Subject: Steering servo for 1/5-scale cars, 20,000 a year

Hello,

We supply steering assemblies to a large maker of 1/5-scale model cars. We need a giant-scale, high-voltage digital servo with metal gears. Our customer reopens prices every year, so we need EUR 34 or less ex works in the first year, with room to come down later.

At 7.4 V it must stall at 7.06 N·m, which is 177 N on our 40 mm arm, and bear that for 2 s. Its working load is 2.4 N·m, to be moved and held. Unloaded, it should turn 60° in 0.14 s. Travel is 90° either side of neutral, for pulses of 500 to 2,500 µs. Supply is 6 to 7.4 V from the receiver, and we allow about 28 W while it lifts the working load. The plug is a three-way JR, good for 3 A continuously, on at least 240 mm of lead.

It drops into a tray opening of 67 by 31 mm, which has a notch for the lead at the output end, 10 mm wide and 8 mm deep. Four mounting points lie on 75 by 17.2 mm. Our rubber grommets need 5.6 mm holes, each open to the end through a 3 mm slot. There is room for 90 mm of length above the tray, 46 mm of depth below its face and 27 mm above it, shaft included. The output sits on the long centre line, 18 mm from the middle, within 0.5 mm. Our arm has the 15-tooth, 8 mm giant-scale spline, a hub 6.5 mm deep and an M3 screw. Mass: 225 g at most.

The car's radio box is dusty and reaches 40 °C. Our service bench must be able to change gears with a screwdriver and no soldering.

We expect you to work as any servo maker does: your own machining, gear cutting, moulding and assembly, with outside foundries, extruders, press shops, heat treaters, platers, electronics houses and parts catalogues.

Regards,
Purchasing, steering systems

# The design

**What the brief comes down to**

The worst case is a stall: 7.06 N·m at the output while the arm pushes 177 N sideways on the spline. The everyday case is 2.4 N·m, moved and held at 40 °C. The tray opening sets the plan, and the price rules out costly motors and a case cut from solid.

**1. A brushed motor, and the ratio that follows**

A brushless motor would run cooler, but it needs a third half bridge and a costlier motor, which the price aim won't carry. I take a brushed 370-size motor, 24.4 mm across and 30.8 long, standing upright. It runs free at 23,000 rpm and gives 3 mN·m per ampere.

- Speed: 60° in 0.14 s is 71.4 rpm. At 287:1 the motor turns at 20,500 rpm, which leaves 11% for friction.
- Stall: 7.06 / (287 × 0.82) = 30 mN·m, taking 82% efficiency. The board allows 10.4 A for this.
- Holding: 2.4 / (287 × 0.003) = 2.8 A in the winding. The plug carries no more than that, within its 3 A.

**2. Four stages folded onto two shafts**

Three stages would need about 6.6:1 each. With a 25.8 mm output wheel the last pinion would then be 3.9 mm across, or six to seven teeth of module 0.6. That is too few, so there are four stages.

Strung out in a row, their centre distances add up to 65 mm before any wheel radius, so they don't fit the opening. I fold the train. The first and third gears turn on one centre shaft in the middle of the body. The second turns on a fixed pin 16 mm away, almost on the motor's axis. The wheels pass over each other with gaps of 0.5 and 0.7 mm.

The second wheel is a hat. It covers a moulded hood over the motor pinion, and that hood carries the fixed pin.

**3. Coarser teeth toward the output**

| Stage | Module | Teeth | Common face, mm |
|---|---|---|---|
| 1 | 0.3 | 14:88 | 1.2 |
| 2 | 0.4 | 15:65 | 1.7 |
| 3 | 0.5 | 13:51 | 3 |
| 4 | 0.6 | 16:43 | 5.4 |

The last mesh carries 7.06 / 0.0129 = 547 N. Over 5.4 × 0.6 mm that is 169 MPa, and a form factor near 3 makes it about 500 MPa at the root. Module 0.4 would raise it by half. All wheels and the three inner pinions are therefore 16MnCr5, case-hardened. The motor pinion sees only 14 N and is brass. The last pair's centre distance is 17.7 mm, within the customer's 18 ± 0.5.

The centre shaft is 2.97 mm across. With the mesh forces taken as point loads, it bends at about 2.5 N·m over a section modulus of 2.6 mm³, near 1,000 MPa. That calls for hardened bearing steel.

**4. Carrying the output in little height**

A bearing under the output gear would also have to clear the first wheel, and would raise the train by about 2 mm. I put the lower one inside the gear's hub, on a post of the gear deck. The upper one sits in the cover, 11.6 mm higher. Both are 8 × 16 × 4 mm.

At stall the mesh pushes with 547 / cos 20° = 582 N. Together with 177 N on the arm in the worst direction, the lower bearing carries about 560 N and the upper 440 N. The static rating is 590 N.

The post is 7.95 mm across with a 4.3 mm bore for the sensor shaft. At its foot, 560 N × 2 mm over 45 mm³ gives 25 MPa nominal. It stands on a broad foot with six ribs.

**5. Metal only where the heat is**

Holding the working load puts 2.8² × 0.46 = 3.6 W into the cold winding, or about 4.7 W at 100 °C. An all-plastic case would trap it, and an all-aluminium one milled from solid would miss the price. So only the middle case is aluminium. It is an extrusion with a cradle bored to 24.5 mm round the motor, filled with heat paste. The gear deck, gear cover and bottom cover are PA6-GF30 mouldings.

A stall puts 10.4² × 0.46 = 50 W into the winding. The board cuts the current to 3 A after 2 s, or sooner if a thermistor finds the motor hot.

**6. Holding the layers together**

Four 2.5 × 45 mm screws run from the bottom cover through the case and deck into the gear cover. Two 2 × 22 mm screws hold the cover to the deck. Snaps would save screws but suffer on a service bench.

Two hollow dowels on the cover enter the deck more than 1 mm before the shafts reach their bushes, so the cover goes on without hunting.

**7. Knowing the angle, and stopping**

A sensor on the motor would lose its place at every power-up. A potentiometer in line with the output reads the arm's own angle, and its flats are gripped by a slot in the output gear.

A 3 mm pin on that gear meets ledges in the cover at 95°, 5° beyond the commanded travel. At a radius of 9.9 mm, stall puts 713 N on it, or about 75 MPa on the plastic.

**8. Board and lead**

The board lies under the motor, whose tabs are soldered straight through it. Its lead end rests on two pads of the bottom cover. Its motor end stops 0.6 mm short of the other pads, so the case screws can't clamp it against the motor. The 265 mm lead leaves through a rubber grommet at the output end.

**Making**

- Middle case: extruded, sawn, faced, bored, anodised.
- Gear deck, gear cover, bottom cover: injection moulded.
- Wheels, inner pinions, output gear: turned, hobbed, case-hardened, ground. The spline is cut groove by groove and its end left tough.
- Motor pinion and three bushes: turned brass; the pinion is hobbed.
- Centre shaft and fixed pin: formed from wire, hardened, ground.
- Grommet moulded; insulator and label die-cut.
- Control board: made by an outside electronics house.
- Bought: motor, potentiometer, bearings, stop pin, screws, plug with its lead.

**Assembly**

1. Press the three inner pinions into their wheels, the brass pinion onto the motor, the stop pin and bearings onto the output gear, and two bushes into the gear cover. Stick the insulator on the motor's back.
2. Fit bush, fixed pin, potentiometer and motor to the deck. Lower it into the middle case.
3. Solder lead and sensor wires to the board outside the case. Fit grommet and board, then solder the motor tabs.
4. Add the centre shaft, first gear and second gear. Mesh the third gear with the output gear from the side, because its wheel reaches under the upper bearing, and lower both together.
5. Fit the gear cover and its two screws, then the bottom cover and the four case screws. Add the label.

To change gears, take out the six screws and lift the cover. The board stays soldered. The motor pinion is the exception: it is pressed on the motor, which has to be unsoldered to change it. The two motor screws are cross-recessed, as socket heads would need a key besides the screwdriver. Their heads are only 1 mm high: the second wheel passes 2.1 mm above the deck's floor, and an ordinary M3 pan head of 2.4 mm would foul it.

Before release the motor must get a solderless connection to the board, so that the bench can swap it together with its pinion. Its contacts have to bear 3 A for good and 10.4 A for 2 s, and there is only 2.3 mm of room under the board. The board's motor end, which now hangs on the soldered tabs, then needs a hold of its own. Contacts and hold have to be worked out together, and the model has neither yet.

**Check against the brief**

| Target | Verdict |
|---|---|
| 7.06 N·m, 177 N, for 2 s | To be tested; the torque rests on the assumed 82%, and if the gears fall short the board's limit must rise. The lower bearing has only 5% in hand; if it dents, one with a higher static rating must replace it |
| 2.4 N·m moved and held at 40 °C | Held with 2.8 A; but a hot motor, cut to 3 A, moves only 3 × 0.003 × 287 × 0.82 = 2.1 N·m. The cut must be set above the working winding temperature, which is to be tested |
| 60° in 0.14 s | To be tested; 11% motor speed in reserve |
| ±90°, 500 to 2,500 µs | Travel met, with stops at 95°; pulse range to be tested on the finished board |
| 6 to 7.4 V, about 28 W | 3.8 A × 7.4 V = 28 W; to be tested. 6 V still drives the stall current, which needs 10.4 × 0.46 = 4.8 V cold |
| Plug, 3 A continuous | Met, rated 3 A; moves and stalls exceed it briefly |
| Lead 240 mm | Met, 265 |
| Opening 67 × 31 | Met, 65.8 × 30; the grommet, 6.4 wide and 4.8 long, passes through the notch |
| Mounting points and holes | Met: 75 × 17.2, holes 5.6, slots 3 |
| Length 90, depth 46, height 27 | Met: 81.8, 41.3, 23.7 |
| Output at 18 ± 0.5 | Met, 17.7 |
| Arm: spline, 6.5 mm hub, M3 | Met; 7.3 mm of spline stands clear |
| 225 g | Met, 200 g estimated |
| Dust | To be tested; only the lead has a seal, and if dust gets in, the output shaft and case joints need them too |
| Gears changed by screwdriver | Met for the output gear and the three inner gears; missed for the motor pinion |
| EUR 34 | Not costed, nor is the room to come down later; both sums are due before release. Brushed motor, moulded covers and extruded case serve it |

Weak spots still open:

- The plastic post gives at stall, by an estimated 0.055 mm, and skews the last mesh. Tooth stress under that skew, and notch stress at the post's 0.15 mm fillet, must be worked out; if either is too high, the post must be metal.
- Contact stress in the last two stages is estimated at 1,600 MPa, fit for short stalls only. The buyer must tell us how many to expect, so that the faces can be widened to suit.
- There is no slip clutch, so a full-speed run into a stop can crush a ledge. The ledges need metal faces, or the controller must brake ahead of them; the model has neither.
- There is no brake: without power the arm isn't held. Whether the car can bear that is a question for the buyer.

design.py (build123d, millimetres) builds the pieces and their assembly, and ends with product, the parts list, where each made piece names the folder of its shop programs. Its other words: bodies: what moves as one, the first standing still; joins: how the copies of a body hold; joints: a tree, each at 0 in the pose drawn; couples: gears, screws, belts and cables; cables: drawn only; order: each copy with the way it comes from, and how far; show: about six seconds of the product at work; part_of: the larger machine; yearly: how many are made in a year; spec: the ratings, loads, sizes and flows of such a product; drives: what moves each axis; tools: tool points with their payload. Part 1 of 2:

FILE: design.py
"""Giant-scale high-voltage digital servo: brushed motor, four spur stages, potentiometer feedback.

The case pieces share one frame: X along the body toward the motor, Z along the output axis from the underside.
Round pieces stand on Z = 0."""

from math import acos, cos, pi, radians, sin, tan
from typing import NamedTuple

from build123d import *


class Gear(NamedTuple):
    """Involute spur teeth; the profile shift is in modules."""

    module: float
    teeth: int
    shift: float = 0

    @property
    def pitch_d(self):
        return self.module * self.teeth

    @property
    def tip_d(self):
        return self.pitch_d + 2 * self.module * (1 + self.shift)

    @property
    def root_d(self):
        return self.pitch_d - 2 * self.module * (1.25 - self.shift)

    @property
    def half_pitch(self):
        return 180 / self.teeth


class Bearing(NamedTuple):
    """A shielded ball bearing, with the diameters at which its rings' faces end."""

    bore: float
    d: float
    width: float
    inner_ring_d: float
    outer_ring_bore: float


def centres(pinion, wheel):
    return (pinion.pitch_d + wheel.pitch_d) / 2


# Case outline and levels
LENGTH, WIDTH, HEIGHT = 65.8, 30, 57.4
CASE_Z, DECK_Z, COVER_Z = 4.5, 35.5, 40.5
CORNER_R, EDGE_R, EDGE_BREAK = 1.2, 0.3, 0.2
INSIDE_R = 0.5
DRAFT = 0.6
WALL, SKIRT = 1.6, 1.3  # roofs and floors; side walls
LEAD_IN = 0.3
PLAY = 0.1  # a side at the case joints, and at each thrust face of the gears

# Gear train, 287 : 1
MOTOR_PINION, FIRST_WHEEL = Gear(0.3, 14, 0.3), Gear(0.3, 88, -0.3)
FIRST_PINION, SECOND_WHEEL = Gear(0.4, 15, 0.3), Gear(0.4, 65, -0.3)
SECOND_PINION, THIRD_WHEEL = Gear(0.5, 13, 0.3), Gear(0.5, 51, -0.3)
THIRD_PINION, OUTPUT_WHEEL = Gear(0.6, 16, 0.3), Gear(0.6, 43, -0.3)
PRESSURE_ANGLE, BACKLASH = 20, 0.025  # backlash comes off each tooth
OUTPUT_X = -centres(THIRD_PINION, OUTPUT_WHEEL)
PIN_X = centres(FIRST_PINION, SECOND_WHEEL)
MOTOR_X = centres(MOTOR_PINION, FIRST_WHEEL)
WHEEL_GAP, THIRD_GAP = 0.5, 0.7  # between faces that pass over each other; 0.2 or more stays when all end play is taken up
FIRST_Z, TRAIN_TOP = 38.2, 51.2
FIRST_WHEEL_T, SECOND_WHEEL_T, THIRD_WHEEL_T = 1.2, 1.7, 3
SECOND_Z = FIRST_Z + FIRST_WHEEL_T + WHEEL_GAP
THIRD_Z = SECOND_Z + SECOND_WHEEL_T + WHEEL_GAP
OUTPUT_TOP = TRAIN_TOP - THIRD_WHEEL_T - THIRD_GAP
DRUM_D, DRUM_BORE, DRUM_H, DRUM_ROOF = 18, 14.5, OUTPUT_TOP - SECOND_Z, 2
SECOND_PINION_Z = SECOND_Z + DRUM_H - DRUM_ROOF
FIRST_PINION_L, SECOND_PINION_L, THIRD_PINION_L = THIRD_Z - PLAY - FIRST_Z, TRAIN_TOP - SECOND_PINION_Z, TRAIN_TOP - THIRD_Z
FIRST_SEAT_D, SECOND_SEAT_D, THIRD_SEAT_D = 6, 6.5, 10  # the wheels' bores
PRESS = 0.03
SHOULDER_R = 0.5
MOTOR_PINION_Z, MOTOR_PINION_L = 38, 2.5

# Shafts and bushes
JOURNAL_D = 3  # the smallest bore that can be ground
SHAFT_D = JOURNAL_D - 0.03
CENTRE_SHAFT_L, FIXED_PIN_L = 19, 12
BUSH_D, BUSH_L, BUSH_BOSS_D = 5, 3, 6.6
PLASTIC_PRESS, KNURL_BITE = 0.03, 0.05
DECK_BUSH_Z, COVER_BUSH_Z = FIRST_Z - PLAY - BUSH_L, TRAIN_TOP + PLAY

# Output gear
SPLINE_TEETH, SPLINE_D, SPLINE_ROOT_D = 15, 7.9, 6.9  # 15T giant-scale arm spline
SPLINE_VEE, SPLINE_RUN_OUT = 120, 1.3  # between the straight flanks of a groove; how far it runs on into the cover
SPLINE_TIP_Z, SPLINE_L, SPLINE_CHAMFER = 65, 7.4, 0.6
ARM_SCREW_D, ARM_SCREW_DEPTH, ARM_DRILL_D, ARM_DRILL_DEPTH = 3, 6, 2.5, 8  # M3
OUTPUT_Z, HUB_D, COLLAR_D = 40, 20, 8.6  # the hub holds the lower bearing close above the deck
# Both bearings bear 590 N standing. At stall, with 177 N on the arm in the worst direction, the lower carries 555 N and the upper 440 N.
BEARING = Bearing(8, 16, 4, 10, 14)  # 688ZZ W4, the narrow width
BEARING_RELIEF, BEARING_FLOAT, BEARING_PLAY = 0.3, 0.15, 0.05  # the standing rings slide into the mouldings, between shoulders
BEARING_EDGE, SEAT_R = 0.2, 0.15  # the rings' corners, and the fillets that they clear
GEAR_SEAT_D, SHAFT_SEAT_D = BEARING.d - 0.008, BEARING.bore + 0.004  # M7 and k5
UPPER_BEARING_Z = 51.6
KEY_W, KEY_L, KEY_DEPTH, KEY_GRIP = 2.5, 5.5, 2.8, 0.02  # the slot grips the sensor shaft's flats without lost motion
STOP_R, STOP_D, STOP_L, STOP_DEPTH, STOP_RIDGE, STOP_GAP = 9.9, 3, 8, 3.3, 0.04, 0.4
TRAVEL, STOP_ANGLE = 90, 95
ARM_R = 40  # of the user's arm, at which the loads are rated
OUTPUT_L, OUTPUT_T, HUB_H = SPLINE_TIP_Z - OUTPUT_Z, OUTPUT_TOP - OUTPUT_Z, THIRD_Z - OUTPUT_Z
STOP_Z = OUTPUT_TOP - STOP_DEPTH

# Gear cover
TAB_Z, TAB_T, TAB_SPAN = 41.3, 4, 81.8
MOUNT_X, MOUNT_Y, MOUNT_D, MOUNT_SLOT = 75, 17.2, 5.6, 3  # giant-scale servo bay
RIB_W, RIB_L, RIB_H = 1.7, 6, 2.4
SHOULDER_LEAD_Z, SHOULDER_RIDGE_Z, SHOULDER_MOTOR_Z, RIDGE_R = 52.5, 57.3, 49.8, 25
TOP_W, TOP_FROM, TOP_TO = 26.8, -24.3, 21.7
TOP_NOSE_X, TOP_NOSE_R = -31.7, 1.5
LEAD_SLOPE, MOTOR_SLOPE, SLOPE_R = 30, 38, 1.7
RING_D, RING_H, SHAFT_HOLE_D = 12.4, 0.3, 8.4
LABEL_X, LABEL_L, LABEL_W, LABEL_R = 5.5, 20, 16.2, 1.5
LABEL_T, LABEL_RECESS, LABEL_GAP = 0.2, 0.3, 0.15
LEDGE_T, LEDGE_SET_BACK, LEDGE_CORE_X, LEDGE_CORE_Y, LEDGE_CORE_D = 5.5, 1, -12.9, 12, 2
WEB_T, CROSS_WEB_T, STOP_WEB_Y, CORNER_BOSS_D, BUSH_PROUD = 1.6, 2.4, 8.8, 5, 0.4
DOWEL_D, DOWEL_BORE, DOWEL_L, DOWEL_PLAY = 4.4, 2.7, 4, 0.1  # hollow, round two case screws; they enter the deck before the shafts enter the cover's bushes

# Screws
TOP_SCREW_X, TOP_SCREW_Y, TOP_SCREW_Z, TOP_SCREW_BORE_D = -8.6, 12, 55.5, 4.2
TOP_SCREW_D, TOP_SCREW_L = 2, 22
TOP_SCREWS = [(TOP_SCREW_X, side * TOP_SCREW_Y) for side in (1, -1)]
CASE_SCREW_X, CASE_SCREW_Y, CASE_SCREW_D, CASE_SCREW_L = 29.4, 11.5, 2.5, 45
CASE_SCREWS = [(i * CASE_SCREW_X, j * CASE_SCREW_Y) for i in (-1, 1) for j in (-1, 1)]
DOWELS = CASE_SCREWS[::3]  # a diagonal pair
PILOT, SCREW_PLAY, TIP_ROOM = 0.8, 0.3, 0.6  # pilot hole over screw size; clearance on the diameter, and beyond the tip

# Motor, 370 size
MOTOR_D, MOTOR_L, MOTOR_FACE_Z = 24.4, 30.8, 36.2
MOTOR_BOSS_D, MOTOR_BOSS_H = 6.4, 1.7
MOTOR_SHAFT_D, PINION_SEAT_D, MOTOR_KNURL_D = 2, 2.01, 2.05
MOTOR_SCREW_Y, MOTOR_SCREW_D, MOTOR_SCREW_L, MOTOR_PLATE = 8.5, 3, 5, 3  # 370 mounting: two M3 at 17
MOTOR_TAB_Y, MOTOR_TAB_W, MOTOR_TAB_T, MOTOR_TAB_L = 9, 2, 0.4, 2.6

# Potentiometer
POT_L, POT_W, POT_H = 12, 11, 5
POT_NECK_D, POT_NECK_H, POT_SHAFT_D = 5.5, 1.5, 4
POT_LUG_PITCH, POT_LUG_OUT, POT_LUG_DROP = 2.5, 1.2, 2
POT_SCREW_Y, POT_SCREW_D, POT_SCREW_L, POT_SCREW_HEAD = 7.7, 2, 5, 6.4
POT_Z, POT_CLAMP = MOTOR_FACE_Z - POT_H, 0.25  # the bosses end short, so that the screws' washers bear on its back

# Middle case
CASE_WALL, CASE_LIP, REBATE, REBATE_R = 2, 0.8, 1.5, 1.6
CRADLE_BORE, CRADLE_STOCK, CRADLE_WALL, CRADLE_MOUTH = 24.5, 0.25, 2.2, 84
CHANNEL_D, DIE_R = 4.7, 0.5
RELIEF_D, RELIEF_Z = 4.3, 32.3

# Gear deck
FLOOR_Z = MOTOR_FACE_Z + WALL
LIP_T, LIP_H, PILOT_LIP_T, PILOT_LIP_H = 1.2, 1.3, 1.1, 1
CORNER_BLOCK, CORNER_BLOCK_R, DOWEL_PAD_D = 6.8, 2, 6.6
SPIGOT_D, SPIGOT_L = 4.5, 4.5
FIRST_RECESS_D = 27.2
HOOD_D, HOOD_BORE, HOOD_ROOM_Z = 9.6, 6.5, 41
PIN_BOSS_D, PIN_Z, PIN_BOSS_TOP = 6.4, 42.2, SECOND_PINION_Z - PLAY
POST_FOOT_D, POST_STEP, DECK_RIB_W, DECK_RIB_ANGLES = 14, 0.5, 2.4, (66, 110, 160)
POCKET_H = 3.5
SCREW_BOSS_D = 4

# Bottom cover
FOOT_R, CORNER_STEP, CORNER_STEP_R, CORNER_STEP_Z = 1.1, 7.4, 3, 2.2
BOTTOM_FLOOR = 1.5

# Control board
BOARD_W, BOARD_T, BOARD_Z = 25.2, 1.2, CORNER_STEP_Z + WALL
BOARD_GAP = 0.6  # it hangs on the motor, and ends short of the bottom cover's pads there, so that the case screws don't clamp it
BOARD_FROM, BOARD_TO = -29.3, LENGTH / 2 - CORNER_STEP - WALL - BOARD_GAP
BOARD_NOTCH, BOARD_R, BOARD_HOLE_D = 3, 1, 7
TAB_SLOT_L, TAB_SLOT_W = 2.6, 0.8
LEAD_PAD_X, LEAD_PAD_PITCH = -24.4, 2.6
SENSOR_PAD_X, SENSOR_PAD_Y, SENSOR_PAD_PITCH, SENSOR_HOLE_D = -15, 10.8, 2.5, 0.9
INSULATOR_D, INSULATOR_SLOT_W, INSULATOR_T = 24, 1.5, MOTOR_FACE_Z - MOTOR_L - BOARD_Z - BOARD_T
LOOP_R, LOOP_Z, LOOP_STEP, WIRE_BEND_R = 9, 22, 1.6, 3.5  # the sensor wires' service loop

# Lead, grommet and plug
LEAD_Z, CORE_D, SENSOR_WIRE_D = 6.9, 1.3, 0.9
NOTCH_W, NOTCH_H = 5.2, 4
FLANGE_W, FLANGE_H, FLANGE_T = 6.4, 5.1, 1
SQUEEZE_W, SQUEEZE_H, BOARD_LIP = 0.3, 0.6, 1.5  # the neck is wider than its notch and stands below it; it grips the lead when the case is shut
SNOUT_L, SNOUT_ROOT_W, SNOUT_ROOT_H = 3.8, 5.8, 3.6
SNOUT_TIP_W, SNOUT_TIP_H = 5, 2.8  # a little narrower at the tip
PASSAGE_W, PASSAGE_H = 3 * CORE_D, CORE_D
PLUG_L, PLUG_W, PLUG_T, PLUG_PITCH, CRIMP_L = 14, 7.9, 2.7, 2.54, 3  # JR servo plug
COIL_X, COIL_R, COIL_STEP = -74, 13, 2.6  # the rest of the 265 lead lies coiled
PLUG_X, PLUG_Y = COIL_X - 8, -LEAD_Z - 4 * COIL_STEP

ON_BASE = (Align.CENTER, Align.CENTER, Align.MIN)


def above(z):
    return Plane.XY.offset(z)


def rising(run, angle):
    return run * tan(radians(angle))


def polar(r, angle):
    return r * cos(angle), r * sin(angle)


def outline(z, inset=0, r=CORNER_R):
    """The case's plan at a level, drawn in by inset."""
    with BuildSketch(above(z)) as plan:
        RectangleRounded(LENGTH - 2 * inset, WIDTH - 2 * inset, r)
    return plan.sketch


def discs(z, d, places):
    with BuildSketch(above(z)) as plan:
        with Locations(*places):
            Circle(d / 2)
    return plan.sketch


def tapered(plan, height, angle=DRAFT):
    """A prism on a level sketch, up or down, whose sides lean in by the mould's draft."""
    with BuildPart() as prism:
        for face in plan.faces():
            with BuildPart() as one:
                extrude(face, amount=abs(height), dir=(0, 0, height))
                sides = [f for f in one.faces() if f.bounding_box().size.Z > abs(height) / 2]
                draft(sides, Plane(face.center(), z_dir=(0, 0, height)), angle)
    return prism.part


def nosed(plan, height, angle=0):
    """A lip or spigot on a level sketch, with a lead-in at its free end."""
    with BuildPart() as part:
        if angle:
            add(tapered(plan, height, angle))
        else:
            extrude(plan, amount=height)
        chamfer(part.edges().group_by(Axis.Z)[-1 if height > 0 else 0], LEAD_IN)
    return part.part


def bore(d, z0, z1, places=((0, 0),), lead=LEAD_IN):
    """What a round hole takes away, from its mouth at z0, with a lead-in, to z1."""
    way = 1 if z1 > z0 else -1
    with BuildPart() as plug:
        with BuildSketch(Plane.XZ):
            Polygon((0, z0), (d / 2 + lead, z0), (d / 2, z0 + way * lead), (d / 2, z1), (0, z1), align=None)
        revolve(axis=Axis.Z)
    with BuildPart() as plugs:
        with Locations(*places):
            add(plug.part)
    return plugs.part


def turned(profile):
    """A solid of revolution about Z from (diameter, z) corners."""
    with BuildPart() as solid:
        with BuildSketch(Plane.XZ):
            Polygon(*[(d / 2, z) for d, z in profile], align=None)
        revolve(axis=Axis.Z)
    return solid.part


def teeth(gear):
    """The gear's outline, with a tooth on +X and rounded roots."""
    angle, step = radians(PRESSURE_ANGLE), 2 * pi / gear.teeth
    base, root, tip = gear.pitch_d / 2 * cos(angle), gear.root_d / 2, gear.tip_d / 2
    foot = max(base, root + 0.3 * gear.module)
    thickness = gear.module * (pi / 2 + 2 * gear.shift * tan(angle)) - BACKLASH

    def half(r):
        roll = acos(min(base / r, 1))
        return thickness / gear.pitch_d + tan(angle) - angle - tan(roll) + roll

    flank = [(r, half(r)) for r in (foot, (foot + tip) / 2, tip)]
    arcs = [[(r, -a) for r, a in flank], [(tip, side * half(tip)) for side in (-1, 0, 1)], flank[::-1],
            [(foot, half(foot)), (root, step / 2), (foot, step - half(foot))]]
    with BuildSketch() as section:
        with BuildLine():
            add([Edge.make_three_point_arc(*[polar(r, k * step + a) for r, a in arc]) for k in range(gear.teeth) for arc in arcs])
        make_face()
    return section.sketch


def circle_at(edges, d, z):
    """The round edge of that diameter at that level."""
    return [e for e in edges.filter_by(GeomType.CIRCLE) if abs(2 * e.radius - d) < 0.01 and abs(e.arc_center.Z - z) < 0.01]


# The case


def shoulder_profile(under=0):
    """The cover's shallow roof from the side, or a line that far under it."""
    end = LENGTH / 2
    with BuildSketch(Plane.XZ) as profile:
        Polygon((-end, COVER_Z), (end, COVER_Z), (end, SHOULDER_MOTOR_Z - under), (TOP_SCREW_X, SHOULDER_RIDGE_Z - under), (-end, SHOULDER_LEAD_Z - under), align=None)
        fillet(profile.vertices().sort_by(Axis.Y)[-1], RIDGE_R)
    return profile.sketch


def top_profile(foot, under=0):
    """The raised top from the side, down to foot, or a line that far under it."""
    top = HEIGHT - under
    left, right = TOP_FROM + rising(under, LEAD_SLOPE / 2), TOP_TO - rising(under, MOTOR_SLOPE / 2)
    with BuildSketch(Plane.XZ) as profile:
        Polygon((left - rising(top - foot, 90 - LEAD_SLOPE), foot), (right + rising(top - foot, 90 - MOTOR_SLOPE), foot), (right, top), (left, top), align=None)
    return profile.sketch


def roof_edges(edges, inset=0):
    """Where the shoulder meets the walls."""
    rim = [e for e in edges if max(abs(e.center().X) - LENGTH / 2, abs(e.center().Y) - WIDTH / 2) > -inset - CORNER_R]
    return [e for e in rim if e.bounding_box().min.Z > TAB_Z + TAB_T]


def raised_top():
    foot = SHOULDER_MOTOR_Z - EDGE_R
    with BuildPart() as top:
        with BuildSketch(above(HEIGHT), mode=Mode.PRIVATE) as plan:
            with Locations((TOP_NOSE_X, 0)):
                RectangleRounded(TAB_SPAN, TOP_W, TOP_NOSE_R, align=(Align.MIN, Align.CENTER))
        add(tapered(plan.sketch, foot - HEIGHT, -DRAFT))
        extrude(top_profile(foot), amount=WIDTH, both=True, mode=Mode.INTERSECT)
        fillet([e for e in top.edges() if e.center().X > TOP_TO and e.bounding_box().size.Z > TAB_T], SLOPE_R)
        fillet([e for e in top.edges() if e.bounding_box().min.Z > SHOULDER_LEAD_Z and (abs(e.center().Y) > TOP_W / 4 or abs(e.center().X - TOP_FROM) > 1)], EDGE_BREAK)
    return top.part


def cover_skin():
    """The gear cover's outer form, solid."""
    tab_top = TAB_Z + TAB_T
    with BuildPart() as skin:
        add(tapered(outline(TAB_Z), HEIGHT - TAB_Z))
        extrude(shoulder_profile(), amount=WIDTH, both=True, mode=Mode.INTERSECT)
        fillet(roof_edges(skin.edges()), EDGE_R)
        extrude(outline(TAB_Z), amount=COVER_Z - TAB_Z)
        # Mounting tabs with slotted holes and a wedge rib
        with BuildSketch(above(TAB_Z), mode=Mode.PRIVATE) as tabs:
            RectangleRounded(TAB_SPAN, WIDTH, CORNER_R)
            with GridLocations(MOUNT_X, MOUNT_Y, 2, 2):
                Circle(MOUNT_D / 2, mode=Mode.SUBTRACT)
            with GridLocations(TAB_SPAN, MOUNT_Y, 2, 2):
                Rectangle(TAB_SPAN - MOUNT_X, MOUNT_SLOT, mode=Mode.SUBTRACT)
            fillet([v for v in tabs.vertices() if abs(abs(v.Y) - MOUNT_Y / 2) < MOUNT_SLOT], EDGE_R)
        with BuildPart():
            plate = add(tapered(tabs.sketch, TAB_T))
            fillet(plate.edges().group_by(Axis.Z)[-1], EDGE_BREAK)
        with BuildSketch(Plane.XZ):
            root = LENGTH / 2 - PLAY
            Polygon((root, tab_top), (root + RIB_L, tab_top), (root, tab_top + RIB_H), align=None)
            mirror(about=Plane.YZ)
        extrude(amount=RIB_W / 2, both=True)
        # Raised top, ring round the shaft, label recess and screw wells
        add(raised_top())
        extrude(discs(HEIGHT, RING_D, [(OUTPUT_X, 0)]), amount=RING_H)
        with BuildSketch(above(HEIGHT)):
            with Locations((LABEL_X, 0)):
                RectangleRounded(LABEL_L + 2 * LABEL_GAP, LABEL_W + 2 * LABEL_GAP, LABEL_R + LABEL_GAP)
        extrude(amount=-LABEL_RECESS, mode=Mode.SUBTRACT)
        extrude(discs(TOP_SCREW_Z, TOP_SCREW_BORE_D, TOP_SCREWS), amount=HEIGHT - TOP_SCREW_Z, mode=Mode.SUBTRACT)
    return skin.part


def corner_blocks(z, size, r):
    """The four squares round the case screws, out into the corners."""
    with BuildSketch(above(z)) as blocks:
        with GridLocations(2 * CASE_SCREW_X + size, 2 * CASE_SCREW_Y + size, 2, 2):
            RectangleRounded(2 * size, 2 * size, r)
    return blocks.sketch


def stop_ledges():
    """The two cored blocks that the stop pin meets in a round seat, just beyond the travel. They reach back to the top screws."""
    foot, stop = OUTPUT_TOP + STOP_GAP, Pos(OUTPUT_X, 0) * Rot(0, 0, 180 - STOP_ANGLE)
    with BuildSketch(above(foot)) as plan:
        with Locations(stop * Pos(BEARING.d / 4, -LEDGE_SET_BACK)):
            Rectangle(WIDTH / 2, LEDGE_T, align=(Align.MIN, Align.MAX))
        with Locations(stop * Pos(STOP_R, 0)):
            Circle(STOP_D / 2 + PLAY / 2, mode=Mode.SUBTRACT)
        with Locations((LEDGE_CORE_X, LEDGE_CORE_Y)):
            Circle(LEDGE_CORE_D / 2, mode=Mode.SUBTRACT)
        mirror(about=Plane.XZ)
        Circle(THIRD_WHEEL.tip_d / 2 + STOP_GAP, mode=Mode.SUBTRACT)
    with BuildPart() as ledges:
        add(tapered(plan.sketch, HEIGHT - foot, -DRAFT))
        add(bore(BEARING.d + BEARING_PLAY, foot, HEIGHT, [(OUTPUT_X, 0)]), mode=Mode.SUBTRACT)
    return ledges.part


def cover_webs(z):
    """Webs that tie the bushes' bosses to each other, to the side walls, to the bearing's seat and to both ledges."""
    with BuildSketch(above(z)) as webs:
        with Locations((0, 0), (PIN_X, 0)):
            Rectangle(CROSS_WEB_T, WIDTH)
        with Locations((PIN_X, 0)):
            Rectangle(PIN_X - OUTPUT_X - BEARING.d / 2 - 2 * LEAD_IN, WEB_T, align=(Align.MAX, Align.CENTER))
        with Locations((0, STOP_WEB_Y), (0, -STOP_WEB_Y)):
            Rectangle(-LEDGE_CORE_X - LEDGE_CORE_D / 2, CROSS_WEB_T, align=(Align.MAX, Align.CENTER))
    return tapered(webs.sketch, HEIGHT - z, -DRAFT)


def cover_room():
    """The hollow of the gear cover, round its bosses and ribs."""
    with BuildSketch(above(COVER_Z)) as plan:
        Rectangle(LENGTH - 2 * (SKIRT + INSIDE_R), TOP_W - 2 * SKIRT)
    with BuildPart() as vault:
        add(tapered(plan.sketch, HEIGHT - COVER_Z))
        extrude(top_profile(COVER_Z, WALL), amount=WIDTH, both=True, mode=Mode.INTERSECT)
        fillet([e for e in vault.edges() if e.bounding_box().min.Z > TAB_Z and abs(e.center().Y) > TOP_W / 4], INSIDE_R)
    with BuildPart() as room:
        add(tapered(outline(COVER_Z, SKIRT), HEIGHT - COVER_Z))
        extrude(shoulder_profile(WALL), amount=WIDTH, both=True, mode=Mode.INTERSECT)
        fillet(roof_edges(room.edges(), SKIRT), INSIDE_R)
        add(vault.part)
        ring_z, boss_z = STOP_Z + STOP_L + STOP_GAP, COVER_BUSH_Z + BUSH_PROUD  # the stop pin passes under the bearing's ring
        add(tapered(corner_blocks(COVER_Z, CORNER_BOSS_D, CORNER_BOSS_D / 2), HEIGHT - COVER_Z, -DRAFT), mode=Mode.SUBTRACT)
        add(tapered(discs(ring_z, BEARING.d + 2 * WALL, [(OUTPUT_X, 0)]), HEIGHT - ring_z, -DRAFT), mode=Mode.SUBTRACT)
        add(tapered(discs(boss_z, BUSH_D + 2 * WALL, [(0, 0), (PIN_X, 0)]), HEIGHT - boss_z, -DRAFT), mode=Mode.SUBTRACT)
        extrude(discs(TOP_SCREW_Z - SKIRT, TOP_SCREW_BORE_D + 2 * SKIRT, TOP_SCREWS), amount=TAB_T, mode=Mode.SUBTRACT)
        # Seats and holes
        seat_z = UPPER_BEARING_Z + BEARING.width + BEARING_FLOAT
        add(bore(BEARING.d + BEARING_PLAY, ring_z, seat_z, [(OUTPUT_X, 0)]))
        add(stop_ledges(), mode=Mode.SUBTRACT)
        add(cover_webs(boss_z), mode=Mode.SUBTRACT)
        extrude(discs(seat_z, BEARING.outer_ring_bore, [(OUTPUT_X, 0)]), amount=BEARING_RELIEF)
        extrude(discs(seat_z, SHAFT_HOLE_D, [(OUTPUT_X, 0)]), amount=HEIGHT + RING_H - seat_z)
        add(bore(BUSH_D - KNURL_BITE, boss_z, COVER_BUSH_Z + BUSH_L, [(0, 0), (PIN_X, 0)]))
        pilot_d, pilot_end = PILOT * CASE_SCREW_D, SHOULDER_MOTOR_Z - SKIRT
        add(bore(pilot_d, COVER_Z, pilot_end, CASE_SCREWS))
        add(tapered(discs(pilot_end, pilot_d, CASE_SCREWS[:2]), SHOULDER_LEAD_Z - SHOULDER_MOTOR_Z, 2 * DRAFT))  # cores out the two taller corners
        extrude(discs(TOP_SCREW_Z, TOP_SCREW_D + SCREW_PLAY, TOP_SCREWS), amount=-SKIRT)
    return room.part


def make_gear_cover():
    with BuildPart() as cover:
        add(cover_skin())
        add(cover_room(), mode=Mode.SUBTRACT)
        # Dowels
        add(nosed(discs(COVER_Z, DOWEL_D, DOWELS), -DOWEL_L, DRAFT))
        add(tapered(discs(COVER_Z, DOWEL_BORE, DOWELS), -DOWEL_L, -2 * DRAFT), mode=Mode.SUBTRACT)
    return cover.part


def first_recess():
    """The room of the first wheel, which bites into the deck's hood and post."""
    return tapered(discs(FLOOR_Z, FIRST_RECESS_D, [(0, 0)]), SECOND_PINION_Z - FLOOR_Z, -DRAFT / 2)


def deck_tray():
    """The hollow inside the deck's rim; along the wheels the lip is left out."""
    with BuildSketch(above(FLOOR_Z)) as plan:
        Rectangle(LENGTH - 2 * (SKIRT + PILOT_LIP_T), WIDTH - 2 * (SKIRT + PILOT_LIP_T))
        with Locations((TOP_SCREW_X - SCREW_BOSS_D / 2, 0)):
            Rectangle(CASE_SCREW_X - TOP_SCREW_X, WIDTH - 2 * SKIRT + PLAY, align=(Align.MIN, Align.CENTER))
        add(corner_blocks(0, CORNER_BLOCK, CORNER_BLOCK_R), mode=Mode.SUBTRACT)
    with BuildPart() as tray:
        add(tapered(plan.sketch, COVER_Z + PILOT_LIP_H - FLOOR_Z, -DRAFT))
        fillet(tray.edges().group_by(Axis.Z)[0], INSIDE_R)
    return tray.part


def bearing_post():
    """The post of the lower bearing, on a broad foot with ribs to the rim."""
    post_d, top = BEARING.bore - BEARING_PLAY, OUTPUT_Z + BEARING.width - LEAD_IN
    with BuildSketch(above(FLOOR_Z)) as foot:
        with Locations(*[Pos(OUTPUT_X, 0) * Rot(0, 0, side * angle) for angle in DECK_RIB_ANGLES for side in (1, -1)]):
            Rectangle(WIDTH, DECK_RIB_W, align=(Align.MIN, Align.CENTER))
        with Locations((OUTPUT_X, 0)):
            Circle(POST_FOOT_D / 2)
        Rectangle(LENGTH - 2 * SKIRT + 2 * INSIDE_R, WIDTH - 2 * SKIRT + 2 * INSIDE_R, mode=Mode.INTERSECT)
    with BuildPart() as post:
        extrude(foot.sketch, amount=OUTPUT_Z - POST_STEP - FLOOR_Z)
        extrude(discs(OUTPUT_Z, BEARING.inner_ring_d, [(OUTPUT_X, 0)]), amount=-POST_STEP)
        extrude(discs(OUTPUT_Z, post_d, [(OUTPUT_X, 0)]), amount=top - OUTPUT_Z)
        chamfer(circle_at(post.edges(), post_d, top), LEAD_IN)
        fillet(circle_at(post.edges(), post_d, OUTPUT_Z), SEAT_R)
    return post.part


def deck_ribs():
    """Under the floor: the sensor's pocket, whose walls run on as ribs to the lip and to the centre bush's rib."""
    wall_x, wall_y = POT_L / 2 + PLAY + LIP_T / 2, POT_W / 2 + PLAY + LIP_T / 2
    with BuildSketch(above(MOTOR_FACE_Z)) as grid:
        with Locations((OUTPUT_X - wall_x, 0), (OUTPUT_X + wall_x, 0), (0, 0)):
            Rectangle(LIP_T, WIDTH - 2 * CASE_WALL + LIP_T)
        with Locations((0, wall_y), (0, -wall_y)):
            Rectangle(LENGTH / 2 - CASE_WALL + LIP_T / 2, LIP_T, align=(Align.MAX, Align.CENTER))
    with BuildPart() as ribs:
        extrude(grid.sketch, amount=DECK_Z - LIP_H - MOTOR_FACE_Z)
        with BuildSketch(above(DECK_Z - LIP_H)):
            with Locations((OUTPUT_X, 0)):
                Rectangle(2 * wall_x + LIP_T, 2 * wall_y + LIP_T)
                Rectangle(2 * wall_x - LIP_T, 2 * wall_y - LIP_T, mode=Mode.SUBTRACT)
        extrude(amount=MOTOR_FACE_Z - POCKET_H - DECK_Z + LIP_H)
    return ribs.part


def make_gear_deck():
    lip_foot, socket_z = DECK_Z - LIP_H, COVER_Z - DOWEL_L - LEAD_IN
    with BuildPart() as uprights:
        # Hood over the motor pinion, with the boss of the fixed pin
        add(tapered(discs(FLOOR_Z, HOOD_D, [(MOTOR_X, 0)]), PIN_Z - FLOOR_Z))
        add(tapered(discs(PIN_Z, PIN_BOSS_D, [(PIN_X, 0)]), PIN_BOSS_TOP - PIN_Z))
        add(bearing_post())
        add(first_recess(), mode=Mode.SUBTRACT)
    with BuildPart() as deck:
        # Rim, with a lip down into the middle case and one up into the cover, between its corner bosses
        add(tapered(outline(DECK_Z), COVER_Z - DECK_Z))
        add(nosed(outline(DECK_Z, CASE_LIP + PLAY, REBATE_R), -LIP_H))
        add(nosed(outline(COVER_Z, SKIRT + PLAY), PILOT_LIP_H))
        extrude(corner_blocks(COVER_Z, CORNER_BLOCK, CORNER_BLOCK_R), amount=PILOT_LIP_H, mode=Mode.SUBTRACT)
        extrude(outline(lip_foot, CASE_LIP + PLAY + LIP_T), amount=MOTOR_FACE_Z - lip_foot, mode=Mode.SUBTRACT)
        add(deck_tray(), mode=Mode.SUBTRACT)
        add(uprights.part)
        extrude(discs(FLOOR_Z, 2 * BUSH_D, [(0, 0)]), amount=2 * PLAY)
        # Underside: spigots, bosses and ribs
        add(nosed(discs(MOTOR_FACE_Z, SPIGOT_D, CASE_SCREWS), DECK_Z - SPIGOT_L - MOTOR_FACE_Z, DRAFT))
        with BuildSketch(above(MOTOR_FACE_Z)):
            add(discs(0, DOWEL_PAD_D, DOWELS))
            add(outline(0, CASE_LIP + PLAY + LIP_T / 2), mode=Mode.INTERSECT)
        extrude(amount=lip_foot - MOTOR_FACE_Z)
        add(tapered(discs(MOTOR_FACE_Z, SCREW_BOSS_D, TOP_SCREWS), RELIEF_Z + LEAD_IN - MOTOR_FACE_Z))
        with BuildSketch(above(MOTOR_FACE_Z)):
            Circle(BUSH_BOSS_D / 2)
            with Locations((MOTOR_X, 0)):
                Circle(MOTOR_D / 2 + PLAY, mode=Mode.SUBTRACT)
        extrude(amount=lip_foot - MOTOR_FACE_Z)
        pot_screws = [(OUTPUT_X, side * POT_SCREW_Y) for side in (1, -1)]
        add(tapered(discs(MOTOR_FACE_Z, SCREW_BOSS_D + PLAY, pot_screws), POT_CLAMP - POT_H))
        with BuildSketch(Plane.YZ.offset(OUTPUT_X)):
            lip = WIDTH / 2 - CASE_WALL - LEAD_IN
            Polygon((POT_SCREW_Y, MOTOR_FACE_Z), (POT_SCREW_Y, POT_Z + POT_CLAMP), (lip, lip_foot), (lip + LIP_T / 2, lip_foot), (lip + LIP_T / 2, MOTOR_FACE_Z), align=None)
            mirror(about=Plane.YZ)
        extrude(amount=WEB_T / 2, both=True)
        add(deck_ribs())
        # Holes
        add(bore(CASE_SCREW_D + SCREW_PLAY, COVER_Z, DECK_Z - SPIGOT_L, CASE_SCREWS), mode=Mode.SUBTRACT)
        add(bore(DOWEL_D + DOWEL_PLAY, COVER_Z, socket_z, DOWELS), mode=Mode.SUBTRACT)
        add(bore(PILOT * TOP_SCREW_D, FLOOR_Z, RELIEF_Z, TOP_SCREWS), mode=Mode.SUBTRACT)
        add(bore(PILOT * POT_SCREW_D, POT_Z + POT_CLAMP, POT_Z + POT_SCREW_L + TIP_ROOM, pot_screws), mode=Mode.SUBTRACT)
        add(bore(BUSH_D - KNURL_BITE, FLOOR_Z + 2 * PLAY, DECK_BUSH_Z), mode=Mode.SUBTRACT)
        add(bore(SHAFT_D - PLASTIC_PRESS, PIN_BOSS_TOP, PIN_Z, [(PIN_X, 0)]), mode=Mode.SUBTRACT)
        add(tapered(discs(MOTOR_FACE_Z, HOOD_BORE, [(MOTOR_X, 0)]), HOOD_ROOM_Z - MOTOR_FACE_Z), mode=Mode.SUBTRACT)
        extrude(discs(MOTOR_FACE_Z, MOTOR_SCREW_D + SCREW_PLAY, [(MOTOR_X, side * MOTOR_SCREW_Y) for side in (1, -1)]), amount=WALL, mode=Mode.SUBTRACT)
        add(bore(POT_NECK_D + PLAY, MOTOR_FACE_Z, MOTOR_FACE_Z + POT_NECK_H + LEAD_IN, [(OUTPUT_X, 0)]), mode=Mode.SUBTRACT)
        extrude(discs(FLOOR_Z, POT_SHAFT_D + LEAD_IN, [(OUTPUT_X, 0)]), amount=SECOND_PINION_Z - FLOOR_Z, mode=Mode.SUBTRACT)
    return deck.part


def case_section():
    """The extruded section: board bay, open motor cradle and four screw channels."""
    with BuildSketch() as hollow:
        Rectangle(LENGTH - 2 * CASE_WALL, WIDTH - 2 * CASE_WALL)
        with Locations(*CASE_SCREWS):
            Circle(CHANNEL_D / 2)
        with Locations((MOTOR_X, 0)):
            Circle(CRADLE_BORE / 2 + CRADLE_WALL, mode=Mode.SUBTRACT)
            Circle(CRADLE_BORE / 2 - CRADLE_STOCK)
            reach, mouth = CRADLE_BORE / 2 + CRADLE_WALL + DIE_R, radians(CRADLE_MOUTH / 2)
            Polygon((0, 0), *[polar(reach, mouth * k / 2) for k in range(-2, 3)], align=None)
    with BuildSketch() as section:
        RectangleRounded(LENGTH, WIDTH, CORNER_R)
        add(hollow.sketch, mode=Mode.SUBTRACT)
        fillet([v for v in section.vertices() if abs(v.X) < LENGTH / 2 - CORNER_R - PLAY and abs(v.Y) < WIDTH / 2 - CORNER_R], DIE_R)
    return section.sketch


def make_middle_case():
    with BuildPart() as case:
        with BuildSketch(above(CASE_Z)):
            add(case_section())
        extrude(amount=DECK_Z - CASE_Z)
        chamfer([e for end in case.faces().filter_by(Axis.Z) for e in end.outer_wire().edges()], EDGE_BREAK)
        # Rebates for the lips of deck and bottom cover
        extrude(outline(CASE_Z, CASE_LIP, REBATE_R), amount=REBATE, mode=Mode.SUBTRACT)
        extrude(outline(DECK_Z, CASE_LIP, REBATE_R), amount=-REBATE, mode=Mode.SUBTRACT)
        extrude(discs(RELIEF_Z, RELIEF_D, TOP_SCREWS), amount=DECK_Z - RELIEF_Z, mode=Mode.SUBTRACT)
        add(bore(CRADLE_BORE, DECK_Z - REBATE, CASE_Z, [(MOTOR_X, 0)]), mode=Mode.SUBTRACT)
        # Grommet notch
        with Locations((-LENGTH / 2, 0, CASE_Z)):
            Box(4 * CASE_WALL, NOTCH_W, NOTCH_H, align=ON_BASE, mode=Mode.SUBTRACT)
    return case.part


def corner_steps(z, grow=0):
    with BuildSketch(above(z)) as steps:
        with GridLocations(LENGTH, WIDTH, 2, 2):
            RectangleRounded(2 * (CORNER_STEP + grow), 2 * (CORNER_STEP + grow), CORNER_STEP_R + grow)
    return steps.sketch


def make_bottom_cover():
    lip_top = CASE_Z + LIP_H
    with BuildPart() as room:
        add(tapered(outline(lip_top, CASE_LIP + PLAY + LIP_T), BOTTOM_FLOOR - lip_top))
        extrude(corner_steps(0, WALL), amount=BOARD_Z, mode=Mode.SUBTRACT)  # the board's lead end lies on two of these pads
        fillet(room.edges().group_by(Axis.Z)[0], INSIDE_R)
    with BuildPart() as cover:
        add(tapered(outline(CASE_Z), -CASE_Z))
        fillet(cover.edges().group_by(Axis.Z)[0], FOOT_R)
        extrude(corner_steps(0), amount=CORNER_STEP_Z, mode=Mode.SUBTRACT)
        add(nosed(outline(CASE_Z, CASE_LIP + PLAY, REBATE_R), LIP_H))
        add(room.part, mode=Mode.SUBTRACT)
        # The lip is notched for the grommet at both ends, so that the cover fits either way round
        with Locations((-LENGTH / 2, 0, CASE_Z), (LENGTH / 2, 0, CASE_Z)):
            Box(4 * CASE_WALL, NOTCH_W, NOTCH_H, align=ON_BASE, mode=Mode.SUBTRACT)
        # Screw tubes, which enter the case's channels
        add(nosed(discs(BOARD_Z, SPIGOT_D, CASE_SCREWS), CASE_Z + SPIGOT_L - BOARD_Z, DRAFT))
        add(bore(CASE_SCREW_D + SCREW_PLAY, CORNER_STEP_Z, CASE_Z + SPIGOT_L, CASE_SCREWS), mode=Mode.SUBTRACT)
    return cover.part


def make_grommet():
    """About the lead's axis, with X = 0 on the case's end face."""
    foot, neck = CASE_Z - LEAD_Z, CASE_WALL + PLAY
    with BuildPart() as grommet:
        with BuildSketch(Plane.YZ.offset(-FLANGE_T), Plane.YZ.offset(neck)):
            with Locations((0, foot)):
                RectangleRounded(FLANGE_W, FLANGE_H, 2 * EDGE_R, align=(Align.CENTER, Align.MIN))
        extrude(amount=FLANGE_T)
        with BuildSketch(Plane.YZ):
            with Locations((0, foot - SQUEEZE_H)):
                Rectangle(NOTCH_W + SQUEEZE_W, NOTCH_H + SQUEEZE_H, align=(Align.CENTER, Align.MIN))
        extrude(amount=neck)
        # A lip holds the board's free end down on its pads
        with BuildSketch(Plane.YZ.offset(neck + FLANGE_T)):
            lip_foot = BOARD_Z + BOARD_T - 2 * PLAY - LEAD_Z
            with Locations((0, lip_foot)):
                RectangleRounded(FLANGE_W, FLANGE_H + foot - lip_foot, 2 * EDGE_R, align=(Align.CENTER, Align.MIN))
        extrude(amount=BOARD_LIP)
        with BuildSketch(Plane.YZ.offset(-FLANGE_T)):
            RectangleRounded(SNOUT_ROOT_W, SNOUT_ROOT_H, 2 * EDGE_R)
        with BuildSketch(Plane.YZ.offset(-FLANGE_T - SNOUT_L)):
            RectangleRounded(SNOUT_TIP_W, SNOUT_TIP_H, 2 * EDGE_R)
        loft(ruled=True)
        with BuildSketch(Plane.YZ):
            SlotOverall(PASSAGE_W, PASSAGE_H)
        extrude(amount=FLANGE_T + SNOUT_L, both=True, mode=Mode.SUBTRACT)
    return grommet.part


def make_label():
    with BuildPart() as label:
        with BuildSketch():
            RectangleRounded(LABEL_L, LABEL_W, LABEL_R)
        extrude(amount=LABEL_T)
    return label.part


def make_motor_insulator():
    """Self-adhesive fish paper on the motor's back: the board lies on it while the tabs are soldered."""
    with BuildPart() as disc:
        with BuildSketch():
            Circle(INSULATOR_D / 2)
            Circle(BOARD_HOLE_D / 2, mode=Mode.SUBTRACT)
            with GridLocations(0, 2 * MOTOR_TAB_Y, 1, 2):
                SlotOverall(TAB_SLOT_L, INSULATOR_SLOT_W, mode=Mode.SUBTRACT)
        extrude(amount=INSULATOR_T)
    return disc.part


def board_outline():
    with BuildSketch() as plan:
        with Locations((BOARD_FROM, 0)):
            Rectangle(BOARD_TO - BOARD_FROM, BOARD_W, align=(Align.MIN, Align.CENTER))
        with Locations(*CASE_SCREWS[:2]):
            Rectangle(2 * BOARD_NOTCH, 2 * BOARD_NOTCH, mode=Mode.SUBTRACT)
        fillet(plan.vertices(), BOARD_R)
        with Locations((MOTOR_X, 0)):
            Circle(BOARD_HOLE_D / 2, mode=Mode.SUBTRACT)
    return plan.sketch


def make_control_board():
    with BuildPart() as board:
        with BuildSketch():
            add(board_outline())
            with Locations((MOTOR_X, MOTOR_TAB_Y), (MOTOR_X, -MOTOR_TAB_Y)):
                SlotOverall(TAB_SLOT_L, TAB_SLOT_W, mode=Mode.SUBTRACT)
            with Locations((SENSOR_PAD_X, SENSOR_PAD_Y)):
                with GridLocations(SENSOR_PAD_PITCH, 0, 3, 1):
                    Circle(SENSOR_HOLE_D / 2, mode=Mode.SUBTRACT)
        extrude(amount=BOARD_T)
    return board.part


# The gear train


def pinion(gear, length, bore_d, seat_d=None, seat_l=0):
    """At Z = 0 the teeth are turned down to a serrated seat, which is pressed into the wheel."""
    with BuildPart() as part:
        extrude(teeth(gear), amount=length)
        if seat_d:
            seat, rim = seat_d + PRESS, gear.tip_d + 1
            add(turned([(seat - LEAD_IN, 0), (rim, 0), (rim, seat_l), (seat, seat_l), (seat, LEAD_IN)]), mode=Mode.SUBTRACT)
        add(bore(bore_d, 0, length), mode=Mode.SUBTRACT)
    return part.part


def wheel(gear, thickness, seat_d):
    with BuildPart() as part:
        extrude(teeth(gear), amount=thickness)
        add(bore(seat_d, thickness, 0), mode=Mode.SUBTRACT)
    return part.part


def make_motor_pinion():
    return pinion(MOTOR_PINION, MOTOR_PINION_L, MOTOR_SHAFT_D)


def make_first_wheel():
    return wheel(FIRST_WHEEL, FIRST_WHEEL_T, FIRST_SEAT_D)


def make_first_pinion():
    return pinion(FIRST_PINION, FIRST_PINION_L, JOURNAL_D, FIRST_SEAT_D, FIRST_WHEEL_T)


def make_second_wheel():
    """A hat, which covers the deck's hood."""
    with BuildPart() as hat:
        extrude(teeth(SECOND_WHEEL), amount=SECOND_WHEEL_T)
        Cylinder(DRUM_D / 2, DRUM_H, align=ON_BASE)
        chamfer(circle_at(hat.edges(), DRUM_D, DRUM_H), LEAD_IN)
        fillet(circle_at(hat.edges(), DRUM_D, SECOND_WHEEL_T), SHOULDER_R)
        add(bore(DRUM_BORE, 0, DRUM_H - DRUM_ROOF), mode=Mode.SUBTRACT)
        fillet(circle_at(hat.edges(), DRUM_BORE, DRUM_H - DRUM_ROOF), SHOULDER_R)
        add(bore(SECOND_SEAT_D, DRUM_H, 0), mode=Mode.SUBTRACT)
    return hat.part


def make_second_pinion():
    return pinion(SECOND_PINION, SECOND_PINION_L, JOURNAL_D, SECOND_SEAT_D, DRUM_ROOF)


def make_third_wheel():
    return wheel(THIRD_WHEEL, THIRD_WHEEL_T, THIRD_SEAT_D)


def make_third_pinion():
    return pinion(THIRD_PINION, THIRD_PINION_L, JOURNAL_D, THIRD_SEAT_D, THIRD_WHEEL_T)


def spline_groove():
    """One vee on +X, from the tip down into the cover; its run-out is drawn square."""
    depth, end = SPLINE_D - SPLINE_ROOT_D, OUTPUT_L - SPLINE_L - SPLINE_RUN_OUT
    root, half = SPLINE_ROOT_D / 2, rising(depth, SPLINE_VEE / 2)
    with BuildPart() as groove:
        with BuildSketch(above(end)):
            Polygon((root, 0), (root + depth, -half), (root + depth, half), align=None)
        extrude(amount=OUTPUT_L - end)
    return groove.part


def make_output_gear():
    collar = UPPER_BEARING_Z - OUTPUT_Z
    seat_end, socket = collar + BEARING.width, BEARING.width + BEARING_RELIEF
    with BuildPart() as gear:
        with BuildSketch(above(HUB_H)):
            add(teeth(OUTPUT_WHEEL))
        extrude(amount=OUTPUT_T - HUB_H)
        add(turned([(0, 0), (HUB_D - 2 * LEAD_IN, 0), (HUB_D, LEAD_IN), (HUB_D, HUB_H), (0, HUB_H)]))
        add(turned([(0, OUTPUT_T), (COLLAR_D, OUTPUT_T), (COLLAR_D, collar), (SHAFT_SEAT_D, collar), (SHAFT_SEAT_D, seat_end), (SPLINE_D, seat_end + LEAD_IN),
                    (SPLINE_D, OUTPUT_L - SPLINE_CHAMFER), (SPLINE_D - 2 * SPLINE_CHAMFER, OUTPUT_L), (0, OUTPUT_L)]))
        fillet(circle_at(gear.edges(), COLLAR_D, OUTPUT_T) + circle_at(gear.edges(), HUB_D, HUB_H), SHOULDER_R)
        with PolarLocations(0, SPLINE_TEETH, 180 / SPLINE_TEETH):
            add(spline_groove(), mode=Mode.SUBTRACT)
        # Arm screw, M3
        add(bore(ARM_SCREW_D, OUTPUT_L, OUTPUT_L - ARM_SCREW_DEPTH), mode=Mode.SUBTRACT)
        extrude(discs(OUTPUT_L, ARM_DRILL_D, [(0, 0)]), amount=-ARM_DRILL_DEPTH, mode=Mode.SUBTRACT)
        # Lower bearing's seat, sensor slot and stop pin's hole
        add(bore(GEAR_SEAT_D, 0, BEARING.width), mode=Mode.SUBTRACT)
        extrude(discs(BEARING.width, BEARING.outer_ring_bore, [(0, 0)]), amount=BEARING_RELIEF, mode=Mode.SUBTRACT)
        with BuildSketch(above(socket)):
            SlotOverall(KEY_L, KEY_W - KEY_GRIP)
        extrude(amount=KEY_DEPTH, mode=Mode.SUBTRACT)
        add(bore(STOP_D, OUTPUT_T, OUTPUT_T - STOP_DEPTH, [(-STOP_R, 0)]), mode=Mode.SUBTRACT)
    return gear.part


def pin(d, length, end):
    with BuildPart() as part:
        Cylinder(d / 2, length, align=ON_BASE)
        chamfer(part.edges().filter_by(GeomType.CIRCLE), end)
    return part.part


def make_centre_shaft():
    return pin(SHAFT_D, CENTRE_SHAFT_L, LEAD_IN)


def make_fixed_pin():
    return pin(SHAFT_D, FIXED_PIN_L, LEAD_IN)


def make_bush():
    """Knurled outside, to grip in its moulded pocket; drawn plain at the knurl's crests."""
    with BuildPart() as bush:
        Cylinder(BUSH_D / 2, BUSH_L, align=ON_BASE)
        chamfer(bush.edges().sort_by(Axis.Z)[0], LEAD_IN)
        add(bore(JOURNAL_D, BUSH_L, 0), mode=Mode.SUBTRACT)
    return bush.part


# Bought parts


def ridges(z, d, count, r=0.2):
    """The section of a straight knurl, whose crests reach that diameter."""
    with BuildSketch(above(z)) as section:
        with PolarLocations(d / 2 - r, count, 90):
            Circle(r)
    return section.sketch


def make_stop_pin():
    """The ridges beside its three grooves stand proud, and grip in a drilled hole."""
    with BuildPart() as part:
        add(pin(STOP_D, STOP_L, LEAD_IN))
        extrude(ridges(2 * LEAD_IN, STOP_D + 2 * STOP_RIDGE, 3), amount=STOP_DEPTH - 3 * LEAD_IN)
    return part.part


def inner_ring(b):
    with BuildPart() as ring:
        add(turned([(b.bore, 0), (b.inner_ring_d, 0), (b.inner_ring_d, b.width), (b.bore, b.width)]))
        fillet(circle_at(ring.edges(), b.bore, 0) + circle_at(ring.edges(), b.bore, b.width), BEARING_EDGE)
    return ring.part


def outer_ring(b):
    """Balls, cage and shields are one solid with it."""
    gap_d, shield = b.inner_ring_d + PLAY, BEARING_RELIEF / 2
    return turned([(b.outer_ring_bore, 0), (b.d, 0), (b.d, b.width), (b.outer_ring_bore, b.width), (b.outer_ring_bore, b.width - shield),
                   (gap_d, b.width - shield), (gap_d, shield), (b.outer_ring_bore, shield)])


def make_lower_bearing_inner_ring():
    return inner_ring(BEARING)


def make_lower_bearing_outer_ring():
    return outer_ring(BEARING)


def make_upper_bearing_inner_ring():
    return inner_ring(BEARING)


def make_upper_bearing_outer_ring():
    return outer_ring(BEARING)


def make_motor_can():
    """With the front face at Z = 0. Can, magnets and end cap are one solid."""
    magnet_bore, end_cap = 16.4, 3
    with BuildPart() as can:
        extrude(discs(0, MOTOR_D, [(0, 0)]), amount=-MOTOR_L)
        fillet(can.edges().sort_by(Axis.Z)[-1], 1)
        extrude(discs(MOTOR_BOSS_H, MOTOR_BOSS_D, [(0, 0)]), amount=-MOTOR_L - 2 * MOTOR_BOSS_H)
        with Locations((0, MOTOR_TAB_Y, -MOTOR_L - MOTOR_TAB_L), (0, -MOTOR_TAB_Y, -MOTOR_L - MOTOR_TAB_L)):
            Box(MOTOR_TAB_W, MOTOR_TAB_T, MOTOR_TAB_L, align=ON_BASE)
        extrude(discs(-MOTOR_PLATE, magnet_bore, [(0, 0)]), amount=MOTOR_PLATE + end_cap - MOTOR_L, mode=Mode.SUBTRACT)
        extrude(discs(MOTOR_BOSS_H, MOTOR_SHAFT_D + PLAY / 2, [(0, 0)]), amount=-MOTOR_L - MOTOR_BOSS_H, mode=Mode.SUBTRACT)
        vent = polar(MOTOR_SCREW_Y, radians(135))
        extrude(discs(0, MOTOR_SCREW_D, [(0, MOTOR_SCREW_Y), (0, -MOTOR_SCREW_Y), vent]), amount=-MOTOR_PLATE - 1, mode=Mode.SUBTRACT)
    return can.part

def make_motor_rotor():
    """Shaft with a knurled end; armature and commutator are plain drums."""
    armature_d, commutator_d = 15.8, 5
    knurl, foot = MOTOR_PINION_Z - MOTOR_FACE_Z, PLAY - MOTOR_L
    tip, front, back, brushes = knurl + MOTOR_PINION_L, -MOTOR_PLATE - PLAY, -22, 3 + foot
    with BuildPart() as rotor:
        add(turned([(0, foot), (MOTOR_SHAFT_D, foot), (MOTOR_SHAFT_D, brushes), (commutator_d, brushes), (commutator_d, back), (armature_d, back),
                    (armature_d, front - 2), (commutator_d, front - 2), (commutator_d, front), (MOTOR_SHAFT_D, front),
                    (MOTOR_SHAFT_D, knurl), (PINION_SEAT_D, knurl), (PINION_SEAT_D, tip - LEAD_IN), (MOTOR_SHAFT_D - LEAD_IN, tip), (0, tip)]))
        extrude(ridges(knurl + LEAD_IN, MOTOR_KNURL_D, 8), amount=MOTOR_PINION_L - 3 * LEAD_IN)
    return rotor.part


def make_potentiometer_body():
    """With its back at Z = 0 and three solder lugs."""
    with BuildPart() as body:
        with BuildSketch():
            RectangleRounded(POT_L, POT_W, 1)
        extrude(amount=POT_H)
        Cylinder(POT_NECK_D / 2, POT_H + POT_NECK_H, align=ON_BASE)
        with Locations(*[(POT_L / 2, k * POT_LUG_PITCH, 1) for k in (-1, 0, 1)]):
            Box(POT_LUG_OUT, 1, 0.3, align=(Align.MIN, Align.CENTER, Align.MAX))
            with Locations((POT_LUG_OUT, 0, 0)):
                Box(0.3, 1, 1 + POT_LUG_DROP, align=(Align.CENTER, Align.CENTER, Align.MAX))
        extrude(discs(1, POT_SHAFT_D + PLAY / 2, [(0, 0)]), amount=POT_H + POT_NECK_H, mode=Mode.SUBTRACT)
    return body.part


def make_potentiometer_shaft():
    tip = OUTPUT_Z + BEARING.width + KEY_DEPTH - POT_Z
    with BuildPart() as shaft:
        extrude(discs(1 + PLAY, POT_SHAFT_D, [(0, 0)]), amount=tip - 1 - PLAY)
        with Locations((0, 0, tip)):
            with GridLocations(0, KEY_W + POT_SHAFT_D, 1, 2):
                Box(POT_SHAFT_D, POT_SHAFT_D, 2 * (KEY_DEPTH + 1), mode=Mode.SUBTRACT)
        chamfer(shaft.faces().sort_by(Axis.Z)[-1].edges(), LEAD_IN)
    return shaft.part


def screw(d, length, head_d, head_h, washer_d=0):
    """With a blunt end and a cross-recessed head; the face that bears on the work is at Z = 0."""
    with BuildPart() as part:
        add(turned([(0, -length), (d - 2 * LEAD_IN, -length), (d, LEAD_IN - length), (d, 0), (head_d, 0), (head_d, head_h), (0, head_h)]))
        fillet(part.edges().sort_by(Axis.Z)[-1], head_h / 2)
        if washer_d:
            Cylinder(washer_d / 2, head_h / 3, align=ON_BASE)
        for plane in (Plane.XZ, Plane.YZ):
            with BuildSketch(plane):
                Polygon((-0.15 * d, 0.3 * head_h), (0.15 * d, 0.3 * head_h), (0.55 * d, head_h), (-0.55 * d, head_h), align=None)
            extrude(amount=d / 8, both=True, mode=Mode.SUBTRACT)
    return part.part


def make_top_screw():
    return screw(TOP_SCREW_D, TOP_SCREW_L, 3.8, 1.6)


def make_case_screw():
    return screw(CASE_SCREW_D, CASE_SCREW_L, 4.7, 2)


def make_motor_screw():
    """A machine screw, whose thin head lies under the second wheel."""
    return screw(MOTOR_SCREW_D, MOTOR_SCREW_L, 5.5, 1)


def make_sensor_screw():
    return screw(POT_SCREW_D, POT_SCREW_L, 3.8, 1.6, POT_SCREW_HEAD)


def make_plug():
    """Lies on Z = 0; the lead enters at X = 0, and two chamfers key it. Its three crimped contacts aren't drawn."""
    with BuildPart() as plug:
        Box(PLUG_L, PLUG_W, PLUG_T, align=(Align.MAX, Align.CENTER, Align.MIN))
        chamfer(plug.edges().filter_by(Axis.X).group_by(Axis.Z)[-1], 0.6)
        with Locations(*[(0, k * PLUG_PITCH, PLUG_T / 2) for k in (-1, 0, 1)]):
            Box(2 * CRIMP_L, 1.8, 1.8, mode=Mode.SUBTRACT)
            with Locations((-PLUG_L, 0, 0)):
                Box(12, 0.9, 0.9, mode=Mode.SUBTRACT)
            with Locations((-PLUG_L / 2, 0, PLUG_T / 2)):
                Box(3, 1.4, 0.8, mode=Mode.SUBTRACT)
    return plug.part


# Placing

LYING = Pos(0, 0, WIDTH / 2) * Rot(90, 0, 0)
UP, DOWN = [0, -1, 0], [0, 1, 0]


def at(x=0, z=0, turn=0, y=0, upside_down=False):
    """A place in the case's frame."""
    return LYING * Pos(x, y, z) * Rot(0, 0, turn) * Rot(180 * upside_down, 0, 0)


def point(x, y, z):
    return [x, -z, WIDTH / 2 + y]


def lead_core(side):
    """From its pad through the grommet, a half twist, and two turns on edge to the plug. side: 1 brown, 0 red, -1 orange."""
    out, across = [-1, 0, 0], side * CORE_D
    snout = -LENGTH / 2 - FLANGE_T - SNOUT_L
    way = [(point(LEAD_PAD_X + 1.5, side * LEAD_PAD_PITCH, BOARD_Z + BOARD_T + CORE_D / 2), out),
           (point(-LENGTH / 2 + CASE_WALL + FLANGE_T + BOARD_LIP, across, LEAD_Z), out),
           (point(snout, across, LEAD_Z), out),
           (point(snout - 12, 1, LEAD_Z + across), out),
           (point(COIL_X, -4 - across, LEAD_Z), [-1, 0, -0.3])]
    centre = COIL_R - LEAD_Z
    for quarter in range(1, 9):
        half_turn = (quarter - 1) // 2
        r, y = COIL_R + half_turn * COIL_STEP, centre - COIL_STEP * (half_turn % 2)
        dx, dy = polar(1, radians(-90 - 90 * quarter))
        z, fall = (5, -0.3) if quarter == 1 else (PASSAGE_W / 2, 0)
        way.append(([COIL_X + r * dx, y + r * dy, z - across], [dy, -dx, fall]))
    way += [([x, PLUG_Y - side * PLUG_PITCH, PLUG_T / 2], out) for x in (PLUG_X, PLUG_X - CRIMP_L)]
    return [["case", *stage] for stage in way]


def sensor_wire(k):
    """From a lug of the potentiometer, in a loop above the capacitor, to its hole in the board.

    Each is 58 long or more, so that it stands 30 out of the open case and is soldered with the board held clear.
    """
    lug_x, hole_x, z = OUTPUT_X + POT_L / 2 + POT_LUG_OUT, SENSOR_PAD_X - k * SENSOR_PAD_PITCH, LOOP_Z - k * LOOP_STEP
    way = [((lug_x, k * POT_LUG_PITCH, POT_Z - POT_LUG_DROP), (0, 0, -1)),
           ((lug_x - 1, k * LOOP_STEP - 2 * POT_LUG_PITCH, z + 1), (-0.6, -1, -0.6)),
           ((OUTPUT_X - 1, -LOOP_R, z - 1), (-1, 0, -0.1)),
           ((OUTPUT_X - LOOP_R, 0, z - 2), (0, 1, -0.1)),
           ((hole_x - WIRE_BEND_R - 1, SENSOR_PAD_Y - 1, z - 4), (1, 0.4, -0.4)),
           ((hole_x, SENSOR_PAD_Y, z - 6 - WIRE_BEND_R), (0, 0, -1)),
           ((hole_x, SENSOR_PAD_Y, BOARD_Z + BOARD_T), (0, 0, -1))]
    return [["case", point(*place), [dx, -dz, dy]] for place, (dx, dy, dz) in way]
